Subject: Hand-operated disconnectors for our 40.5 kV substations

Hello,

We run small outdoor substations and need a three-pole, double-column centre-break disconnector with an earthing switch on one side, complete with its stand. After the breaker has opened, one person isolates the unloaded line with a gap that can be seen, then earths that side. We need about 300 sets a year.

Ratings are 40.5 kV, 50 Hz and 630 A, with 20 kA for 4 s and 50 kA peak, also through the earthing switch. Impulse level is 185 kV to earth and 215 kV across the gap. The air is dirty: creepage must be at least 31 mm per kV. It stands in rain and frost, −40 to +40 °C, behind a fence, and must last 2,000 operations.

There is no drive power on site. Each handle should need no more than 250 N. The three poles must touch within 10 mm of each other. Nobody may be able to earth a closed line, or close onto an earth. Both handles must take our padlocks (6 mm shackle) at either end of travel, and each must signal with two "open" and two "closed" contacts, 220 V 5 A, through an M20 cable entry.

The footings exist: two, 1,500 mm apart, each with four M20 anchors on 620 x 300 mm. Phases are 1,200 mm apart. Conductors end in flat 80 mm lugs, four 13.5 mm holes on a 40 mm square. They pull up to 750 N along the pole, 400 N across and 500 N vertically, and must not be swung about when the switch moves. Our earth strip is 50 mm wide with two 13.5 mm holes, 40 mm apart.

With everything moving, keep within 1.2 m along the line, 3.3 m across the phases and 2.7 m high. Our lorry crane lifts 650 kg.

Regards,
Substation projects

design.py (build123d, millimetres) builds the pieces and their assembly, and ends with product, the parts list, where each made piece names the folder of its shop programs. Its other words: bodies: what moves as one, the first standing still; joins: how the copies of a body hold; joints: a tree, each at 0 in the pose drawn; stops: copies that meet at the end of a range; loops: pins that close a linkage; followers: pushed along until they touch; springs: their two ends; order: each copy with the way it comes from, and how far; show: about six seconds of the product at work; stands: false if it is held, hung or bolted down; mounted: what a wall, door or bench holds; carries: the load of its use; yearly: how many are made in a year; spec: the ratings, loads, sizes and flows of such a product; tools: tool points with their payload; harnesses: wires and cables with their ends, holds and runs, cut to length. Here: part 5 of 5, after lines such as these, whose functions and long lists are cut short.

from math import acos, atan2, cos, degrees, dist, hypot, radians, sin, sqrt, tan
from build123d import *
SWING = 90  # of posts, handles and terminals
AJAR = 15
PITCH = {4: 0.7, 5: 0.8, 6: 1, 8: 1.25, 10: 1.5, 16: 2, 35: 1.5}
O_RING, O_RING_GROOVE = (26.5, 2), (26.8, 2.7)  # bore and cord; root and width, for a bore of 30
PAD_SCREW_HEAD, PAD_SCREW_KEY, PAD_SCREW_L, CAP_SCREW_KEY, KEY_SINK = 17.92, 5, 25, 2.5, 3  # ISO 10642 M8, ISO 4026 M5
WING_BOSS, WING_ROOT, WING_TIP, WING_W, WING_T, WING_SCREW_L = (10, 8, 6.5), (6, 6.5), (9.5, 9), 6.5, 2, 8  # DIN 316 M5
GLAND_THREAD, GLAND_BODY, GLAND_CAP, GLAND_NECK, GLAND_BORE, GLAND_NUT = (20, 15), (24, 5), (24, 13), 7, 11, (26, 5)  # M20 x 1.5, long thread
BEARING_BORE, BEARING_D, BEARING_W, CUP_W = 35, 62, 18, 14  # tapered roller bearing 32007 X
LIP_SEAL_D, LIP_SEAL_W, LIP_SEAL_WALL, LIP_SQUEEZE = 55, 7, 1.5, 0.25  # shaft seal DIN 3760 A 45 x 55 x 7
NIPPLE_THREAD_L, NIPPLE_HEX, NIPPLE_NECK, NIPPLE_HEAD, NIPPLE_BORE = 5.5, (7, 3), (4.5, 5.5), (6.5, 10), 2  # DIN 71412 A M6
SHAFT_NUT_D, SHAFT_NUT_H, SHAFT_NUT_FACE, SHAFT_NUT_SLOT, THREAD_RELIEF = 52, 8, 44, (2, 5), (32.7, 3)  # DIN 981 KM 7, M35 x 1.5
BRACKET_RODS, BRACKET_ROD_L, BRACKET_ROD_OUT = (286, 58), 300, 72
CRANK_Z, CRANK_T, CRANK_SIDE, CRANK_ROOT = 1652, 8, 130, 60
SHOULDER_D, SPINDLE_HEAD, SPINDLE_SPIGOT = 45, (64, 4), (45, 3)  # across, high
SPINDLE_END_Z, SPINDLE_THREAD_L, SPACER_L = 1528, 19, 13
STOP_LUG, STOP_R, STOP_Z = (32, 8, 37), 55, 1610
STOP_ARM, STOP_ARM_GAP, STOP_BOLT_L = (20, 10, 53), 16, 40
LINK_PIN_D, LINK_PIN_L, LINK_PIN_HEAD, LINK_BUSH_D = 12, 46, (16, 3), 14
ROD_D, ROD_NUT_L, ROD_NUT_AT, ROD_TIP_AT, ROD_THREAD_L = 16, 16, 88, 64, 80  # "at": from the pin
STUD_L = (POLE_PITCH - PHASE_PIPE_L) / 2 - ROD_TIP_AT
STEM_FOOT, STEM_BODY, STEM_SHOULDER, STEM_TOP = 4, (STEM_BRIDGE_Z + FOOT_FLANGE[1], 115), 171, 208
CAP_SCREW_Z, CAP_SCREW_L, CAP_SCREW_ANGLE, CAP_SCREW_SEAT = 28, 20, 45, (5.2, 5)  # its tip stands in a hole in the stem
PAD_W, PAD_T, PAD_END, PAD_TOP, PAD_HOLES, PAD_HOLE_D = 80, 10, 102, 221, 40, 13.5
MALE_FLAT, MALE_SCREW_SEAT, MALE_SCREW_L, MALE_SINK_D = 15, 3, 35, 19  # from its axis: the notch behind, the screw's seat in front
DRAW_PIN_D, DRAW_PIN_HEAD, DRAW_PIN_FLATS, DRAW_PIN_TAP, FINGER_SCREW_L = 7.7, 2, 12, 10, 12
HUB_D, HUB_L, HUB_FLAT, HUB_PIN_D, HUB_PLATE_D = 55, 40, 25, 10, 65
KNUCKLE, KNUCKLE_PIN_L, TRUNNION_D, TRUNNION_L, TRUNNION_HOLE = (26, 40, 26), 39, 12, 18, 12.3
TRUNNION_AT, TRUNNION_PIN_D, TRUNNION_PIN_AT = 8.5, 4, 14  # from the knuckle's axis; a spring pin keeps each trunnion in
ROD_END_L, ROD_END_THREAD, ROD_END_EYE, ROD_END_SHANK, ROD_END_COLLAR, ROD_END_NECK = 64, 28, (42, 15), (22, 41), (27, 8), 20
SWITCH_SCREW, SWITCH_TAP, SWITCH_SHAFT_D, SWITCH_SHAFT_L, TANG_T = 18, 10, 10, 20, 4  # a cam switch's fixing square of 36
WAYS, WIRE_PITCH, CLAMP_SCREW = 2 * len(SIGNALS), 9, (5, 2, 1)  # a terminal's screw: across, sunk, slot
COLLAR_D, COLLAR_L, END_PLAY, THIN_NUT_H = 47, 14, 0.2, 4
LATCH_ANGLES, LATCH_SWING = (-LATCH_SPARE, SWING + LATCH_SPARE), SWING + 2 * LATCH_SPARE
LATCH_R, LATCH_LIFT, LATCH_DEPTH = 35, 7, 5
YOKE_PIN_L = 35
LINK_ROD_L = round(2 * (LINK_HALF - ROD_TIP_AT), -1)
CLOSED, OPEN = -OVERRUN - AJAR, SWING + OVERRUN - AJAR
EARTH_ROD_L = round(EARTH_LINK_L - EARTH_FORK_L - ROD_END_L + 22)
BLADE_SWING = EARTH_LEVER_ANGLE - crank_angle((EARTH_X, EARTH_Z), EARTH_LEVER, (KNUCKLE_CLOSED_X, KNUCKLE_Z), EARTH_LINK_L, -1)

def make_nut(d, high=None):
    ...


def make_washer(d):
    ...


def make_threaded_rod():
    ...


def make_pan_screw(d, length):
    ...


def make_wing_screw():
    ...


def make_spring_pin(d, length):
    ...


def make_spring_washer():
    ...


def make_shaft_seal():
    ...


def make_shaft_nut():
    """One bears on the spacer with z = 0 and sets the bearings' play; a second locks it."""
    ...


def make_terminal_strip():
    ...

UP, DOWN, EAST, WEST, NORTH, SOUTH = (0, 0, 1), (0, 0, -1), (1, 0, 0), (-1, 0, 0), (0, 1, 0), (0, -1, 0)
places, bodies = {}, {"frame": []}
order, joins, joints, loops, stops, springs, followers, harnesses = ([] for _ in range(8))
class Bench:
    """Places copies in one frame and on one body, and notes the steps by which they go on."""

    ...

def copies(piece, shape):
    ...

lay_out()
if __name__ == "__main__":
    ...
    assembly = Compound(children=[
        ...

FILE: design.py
        *copies("Screw M4x12", make_pan_screw(4, 12)),  # Screw M4x12
        *copies("Screw M5x8", make_pan_screw(5, 8)),  # Screw M5x8
        *copies("Screw M5x12", make_pan_screw(5, 12)),  # Screw M5x12
        *copies("Shaft nut", make_shaft_nut()),  # Shaft nut
        *copies("Shaft seal", make_shaft_seal()),  # Shaft seal
        *copies("Spring washer", make_spring_washer()),  # Spring washer
        *copies("Terminal strip", make_terminal_strip()),  # Terminal strip
        *copies("Thin nut", make_nut(8, THIN_NUT_H)),  # Thin nut
        *copies("Threaded rod", make_threaded_rod()),  # Threaded rod
        *copies("Trunnion pin", make_spring_pin(TRUNNION_PIN_D, KNUCKLE[2])),  # Trunnion pin
        *copies("Washer M6", make_washer(6)),  # Washer M6
        *copies("Washer M10", make_washer(10)),  # Washer M10
        *copies("Washer M12", make_washer(12)),  # Washer M12
        *copies("Washer M16", make_washer(16)),  # Washer M16
        *copies("Wing screw", make_wing_screw()),  # Wing screw
        *copies("Yoke pin", make_spring_pin(LINK_PIN_D, YOKE_PIN_L)),  # Yoke pin
    ])


# ======== Product

STEEL, GALVANISED, SILVER_PAINT, GREY_PAINT, RED_PAINT = "mild steel S235", "zinc steel", "#b2b1ae paint", "#9b9c9e paint", "#cc121c paint"
MADE = [
    (STEEL, SILVER_PAINT, "Foot plate, Pillar, Top plate, Gusset"),
    ("stainless steel 304", SILVER_PAINT, "Earth pad"),
    (STEEL, "#858583 paint", "Cross beam"),
    (STEEL, "#565c5b paint", "Earthing shaft"),
    (STEEL, "black paint", "Pipe yoke"),
    (STEEL, GALVANISED, "Main bracket, Earthing bracket, Spare bracket, Stand off, Spare arm, Slotted plate, Mounting plate, Base spacer, Bearing housing, Stop lug, Base earth pad, "
                        "Fork plate, Rod nut, Left hand rod nut, Link rod, Rod eye, "
                        "Interphase pipe, Rod stud, Left hand rod stud, Link bar, Shaft bearer, Pipe collar, Hub, Blade root, Interlock segment, Earthing lever, "
                        "Outrigger, Bearing sleeve, Shaft collar, Crank shaft, Fork bridge, Fork cheek, Earthing rod, Ball spacer, Drive pipe"),
    ("structural steel S355", GALVANISED, "Spindle, Drive spindle, Left crank, Right crank, Pillar strap, Pole base, Stem bridge, Stop arm, Interlock sector, Earthing crank"),
    ("structural steel S355", GREY_PAINT, "Handle lever"),
    (STEEL, GREY_PAINT, "Deck, Deck skirt, Deck sleeve, Back plate, Index ring, Switch frame, Switch shelf, Handle shaft, Stop peg, Handle grip, Drive flange, Latch barrel, Lock lug, Pull tab"),
    ("steel DC01", GREY_PAINT, "Cover"),
    ("stainless steel 304", "stainless steel", "Bearing spacer, Crank pin, Knuckle pin, Link pin, Trunnion, Arm clamp, Finger guide, Finger draw pin, Jaw guide, Jaw draw pin"),
    ("stainless steel 304", "stainless steel", "Main latch spring, Earthing latch spring, Contact spring"),
    ("stainless steel 420", "stainless steel", "Latch plunger"),
    ("ductile iron", "#b4bebe paint", "Foot fitting, Top fitting"),
    ("cast steel", GALVANISED, "Coupling half"),
    ("porcelain", "#2a1210 glaze", "Porcelain"),
    ("cork", "cork", "Cushion"),
    ("foam", "black rubber", "Cover gasket"),
    ("cement", "#adb4b2 paint", "Foot cement, Top cement"),
    ("aluminium A356", RED_PAINT, "Terminal housing, Rain cap"),
    ("aluminium 6061-T6", "aluminium", "Dust cap"),
    ("aluminium 6101-T6", "tin", "Earthing blade"),
    ("copper ETP", "tin", "Terminal stem, Finger arm, Male arm, Tab clamp"),
    ("copper ETP", "silver", "Arm flange, Finger block, Contact holder, Male contact, Earth tab, Contact finger, Pulled jaw, Pressed jaw, Blade tip"),
    ("laminated busbar copper", "tin", "Flexible link"),
    ("brass CC754S", "tin", "Terminal pad"),
    ("bronze CuSn12", "bronze", "Shaft bush"),
    ("bronze CuSn12", "tin", "Knuckle"),
    ("phenolic laminate", "brown plastic", "Spring seat"),
    ("PA6 cast", "black plastic", "Neck bush, Foot bush, Bearer bush"),
    ("PA6 cast", "light grey plastic", "Eye spacer, Thrust ring"),
]


def thread(male, d, pitch, start, end):
    return {"male": male, "d": d, "pitch": pitch, "from": [0, 0, start], "to": [0, 0, end]}


pieces = {name: {"folder": name.lower().replace(" ", "_"), "material": material, "finish": finish} for material, finish, names in MADE for name in names.split(", ")}
pieces["Stop arm"]["threads"] = [{"male": False, "d": 10, "pitch": 1.5, "from": [0, 0, STOP_Z - CRANK_Z], "to": [0, STOP_ARM[1], STOP_Z - CRANK_Z]}]
pieces["Rod nut"]["threads"] = pieces["Left hand rod nut"]["threads"] = [thread(False, ROD_D, 2, 0, ROD_NUT_L)]
pieces["Link rod"]["threads"] = [thread(True, ROD_D, 2, 0, ROD_THREAD_L), thread(True, ROD_D, 2, LINK_ROD_L, LINK_ROD_L - ROD_THREAD_L)]
pieces["Rod stud"]["threads"] = pieces["Left hand rod stud"]["threads"] = [thread(True, ROD_D, 2, STUD_L, STUD_L - ROD_THREAD_L + 4)]
pieces["Earthing rod"]["threads"] = [thread(True, ROD_D, 2, EARTH_ROD_L, EARTH_ROD_L - ROD_THREAD_L)]
pieces["Spindle"]["threads"] = pieces["Drive spindle"]["threads"] = [thread(True, BEARING_BORE, PITCH[BEARING_BORE], SPINDLE_END_Z - CRANK_Z, SPINDLE_END_Z + SPINDLE_THREAD_L - CRANK_Z)]
for kind, standard in (("Bolt", "ISO4017"), ("Nut", "ISO4032"), ("Washer", "ISO7089"), ("Screw", "ISO7045"), ("Clip", "DIN6799")):
    pieces |= {name: {"bought": name.replace(kind, standard), "finish": GALVANISED} for name in places if name.startswith(kind + " ")}
BEARING = f"tapered roller bearing 32007 X {BEARING_BORE}x{BEARING_D}x{BEARING_W}"
AUXILIARY_SWITCH, ROD_END = "rotary auxiliary switch 220 V 5 A, 4 decks", "rod end SI 16, female M16"
pieces |= {
    "Threaded rod": {"bought": f"ROD M16x{BRACKET_ROD_L}", "finish": GALVANISED},
    "Finger screw": {"bought": f"ISO4762 M5x{FINGER_SCREW_L}", "finish": "stainless steel"},
    "Contact screw": {"bought": f"ISO4762 M10x{MALE_SCREW_L}", "finish": "stainless steel"},
    "Pad screw": {"bought": f"ISO10642 M8x{PAD_SCREW_L}", "finish": "stainless steel"},
    "Cap screw": {"bought": f"ISO4026 M5x{CAP_SCREW_L}", "finish": "stainless steel"},
    "Hub pin": {"bought": f"spring pin ISO 8752 {HUB_PIN_D}x{HUB_D}", "material": "stainless steel", "finish": "stainless steel", "grams": 21},
    "Shaft seal": {"bought": f"ORING {O_RING[0]}x{O_RING[1]}", "material": "rubber EPDM"},  # in silicone grease
    **{f"Lock washer M{d}": {"bought": f"lock washer DIN 127 B{d}", "material": "steel", "finish": GALVANISED, "grams": grams} for d, grams in ((4, 0.2), (5, 0.4), (6, 0.9), (10, 2.9), (12, 4.4), (16, 10))},
    "Spring washer": {"bought": "conical spring washer DIN 6796 8", "material": "stainless steel", "finish": "stainless steel", "grams": 3},
    "Yoke pin": {"bought": f"spring pin ISO 8752 {LINK_PIN_D}x{YOKE_PIN_L}", "material": "stainless steel", "finish": "stainless steel", "grams": 19},
    "Trunnion pin": {"bought": f"spring pin ISO 8752 {TRUNNION_PIN_D}x{KNUCKLE[2]}", "material": "stainless steel", "finish": "stainless steel", "grams": 1.5},
    "Thin nut": {"bought": "ISO4035 M8", "finish": GALVANISED},
    "Clinch nut": {"bought": "CLINCH M5", "finish": GALVANISED},
    "Bearing inner ring": {"bought": BEARING, "material": "steel", "finish": "steel", "grams": 145},
    "Bearing outer ring": {"bought": BEARING, "material": "steel", "finish": "steel", "grams": 80},
    "Lip seal": {"bought": f"radial shaft seal DIN 3760 A {SHOULDER_D}x{LIP_SEAL_D}x{LIP_SEAL_W}", "material": "rubber NBR", "finish": "black rubber", "grams": 11},
    "Grease nipple": {"bought": "grease nipple DIN 71412 A M6", "material": "steel", "finish": GALVANISED, "grams": 3, "threads": [thread(True, 6, PITCH[6], 0, -NIPPLE_THREAD_L)]},
    "Shaft nut": {"bought": "slotted shaft nut DIN 981 KM 7 M35x1.5", "material": "steel", "finish": GALVANISED, "grams": 65,
                  "threads": [thread(False, BEARING_BORE, PITCH[BEARING_BORE], 0, SHAFT_NUT_H)]},
    # Composite bushes are steel-backed bronze under PTFE
    "Crank bush": {"bought": "composite plain bush 12x14x8", "material": "bronze", "finish": "bronze", "grams": 2.5},
    "Eye bush": {"bought": "composite plain bush 16x18x6", "material": "bronze", "finish": "bronze", "grams": 2.5},
    "Wing screw": {"bought": f"wing screw DIN 316 M5x{WING_SCREW_L}", "material": "steel", "finish": GALVANISED, "grams": 6, "threads": [thread(True, 5, PITCH[5], 0, -WING_SCREW_L)]},
    "Rod end": {"bought": ROD_END, "material": "steel", "finish": GALVANISED, "grams": 170,
                "threads": [{"male": False, "d": ROD_D, "pitch": 2, "from": [-ROD_END_L, 0, 0], "to": [ROD_END_THREAD - ROD_END_L, 0, 0]}]},
    "Rod end ball": {"bought": ROD_END, "material": "steel", "finish": "chrome", "grams": 50},
    "Auxiliary switch": {"bought": AUXILIARY_SWITCH, "material": "PA6-GF30", "finish": "black plastic", "grams": 220,
                         "threads": [{"male": False, "d": 4, "pitch": 0.7, "from": [a, a, 0], "to": [a, a, -SWITCH_TAP]} for a in (-SWITCH_SCREW, SWITCH_SCREW)]},
    "Auxiliary switch rotor": {"bought": AUXILIARY_SWITCH, "material": "steel", "finish": GALVANISED, "grams": 25},
    "Terminal strip": {"bought": f"terminal strip {WAYS}-way 2.5 mm2 400 V 15 A", "material": "PA6", "finish": "black plastic", "grams": 55},
    "Cable gland": {"bought": "cable gland M20x1.5", "material": "PA6", "finish": "grey plastic", "grams": 12, "threads": [thread(True, 20, 1.5, 0, -GLAND_THREAD[1])]},
    "Gland nut": {"bought": "gland lock nut M20x1.5", "material": "PA6", "finish": "grey plastic", "grams": 2, "threads": [thread(False, 20, 1.5, 0, GLAND_NUT[1])]},
}


def posts_at(main):
    return {"main": main, **{f"{side} terminal {n}": hand * (main + AJAR) for side, hand in (("left", -1), ("right", 1)) for n in (1, 2, 3)}}


PADS = [(f"Terminal pad-{k}", Bench([], place).point(PAD_W / 2 - PAD_END, 0, PAD_TOP - STEM_SHOULDER)) for k, place in enumerate(places["Terminal pad"], 1)]

product = {
    "name": "Outdoor double-column centre-break disconnector 40.5 kV 630 A",
    "yearly": 300,
    "pieces": pieces,
    "bodies": bodies,
    "joins": joins,
    "joints": joints,
    "loops": loops,
    "stops": stops,
    "springs": springs,
    "followers": followers,
    # Supplies: the line, 40.5 kV 630 A, from pad to pad of each pole through bolted and sprung metal.
    # The station's signal supply, 220 V 5 A, is fused in the station's panel, enters each mechanism by its gland and ends on the terminal strip;
    # eight wires lead on to the two "closed" and two "open" contacts of the auxiliary switch, and its earth core ends on a screw beside the gland.
    # Two braids of 120 mm2 lead 20 kA for 4 s from each blade to its base, where the station's earth lead is bolted on; a pad on each pillar earths the stand,
    # and a stud M12 each mechanism, whose handle is earthed through its bare bushes. The line is bare: on these short pillars it stands behind a fence.
    "harnesses": harnesses,
    "tools": [{"on": pad, "at": at, "payload_kg": 51} for pad, at in PADS],  # the conductor's rated 500 N
    "order": order,
    "show": [
        {"move": posts_at(CLOSED), "seconds": 0.7},
        {"move": {"main latch": -LATCH_DEPTH}, "seconds": 0.3},
        {"move": {"main latch": 0}, "seconds": 0.3},
        {"move": posts_at(OPEN), "seconds": 1.8},
        {"move": {"main latch": -LATCH_DEPTH, "earthing latch": LATCH_LIFT}, "seconds": 0.3},
        {"move": {"earthing": LATCH_SWING}, "seconds": 1.4},
        {"move": {"earthing": 0}, "seconds": 1.1},
        {"move": {"main latch": 0, "earthing latch": 0}, "seconds": 0.3},
        {"move": posts_at(CLOSED), "seconds": 1.4},
    ],
    "carries": [{"on": [pad], "newtons": 500} for pad, _ in PADS[:2]],
    "stands": False,
    "mounted": ["Foot plate-1", "Foot plate-2"],
    "spec": {
        "volts": 40500, "amps": 630, "hz": 50, "ka": 20, "bil_kv": 185, "watts_lost": 214, "cooling": "AN",  # the loss at the limit of 180 microohms a pole
        "size": [1115, 3000, 2390],
        "grams": 550000,  # an estimate: three poles of 80 kg, stand, brackets and drives
        "loads": [{"on": PADS[0][0], "at": PADS[0][1], "newtons": newtons, "way": way} for newtons, way in ((750, WEST), (400, SOUTH))]
        + [{"joint": handle, "newtons": 250} for handle in ("main", "earthing")],
        # The peak torques of all three poles' contacts, which meet only in the last 15 degrees of the stroke
        "work": [{"drive": "main", "by": "arm", "out": "right post 3", "travel": SWING, "newtons": 30000},
                 {"drive": "earthing", "by": "arm", "out": "earthing shaft", "travel": round(BLADE_SWING), "newtons": 41000}],
        "mates": [*([pad, "bar end 80"] for pad, _ in PADS),
                  *([f"{piece}-{n}", mate] for piece, mate in (("Earth pad", "bar end 50"), ("Switch frame", "gland hole M20")) for n in (1, 2)),
                  *([f"Base earth pad-{n}", "bar end 50"] for n in (1, 2, 3))],
    },
}
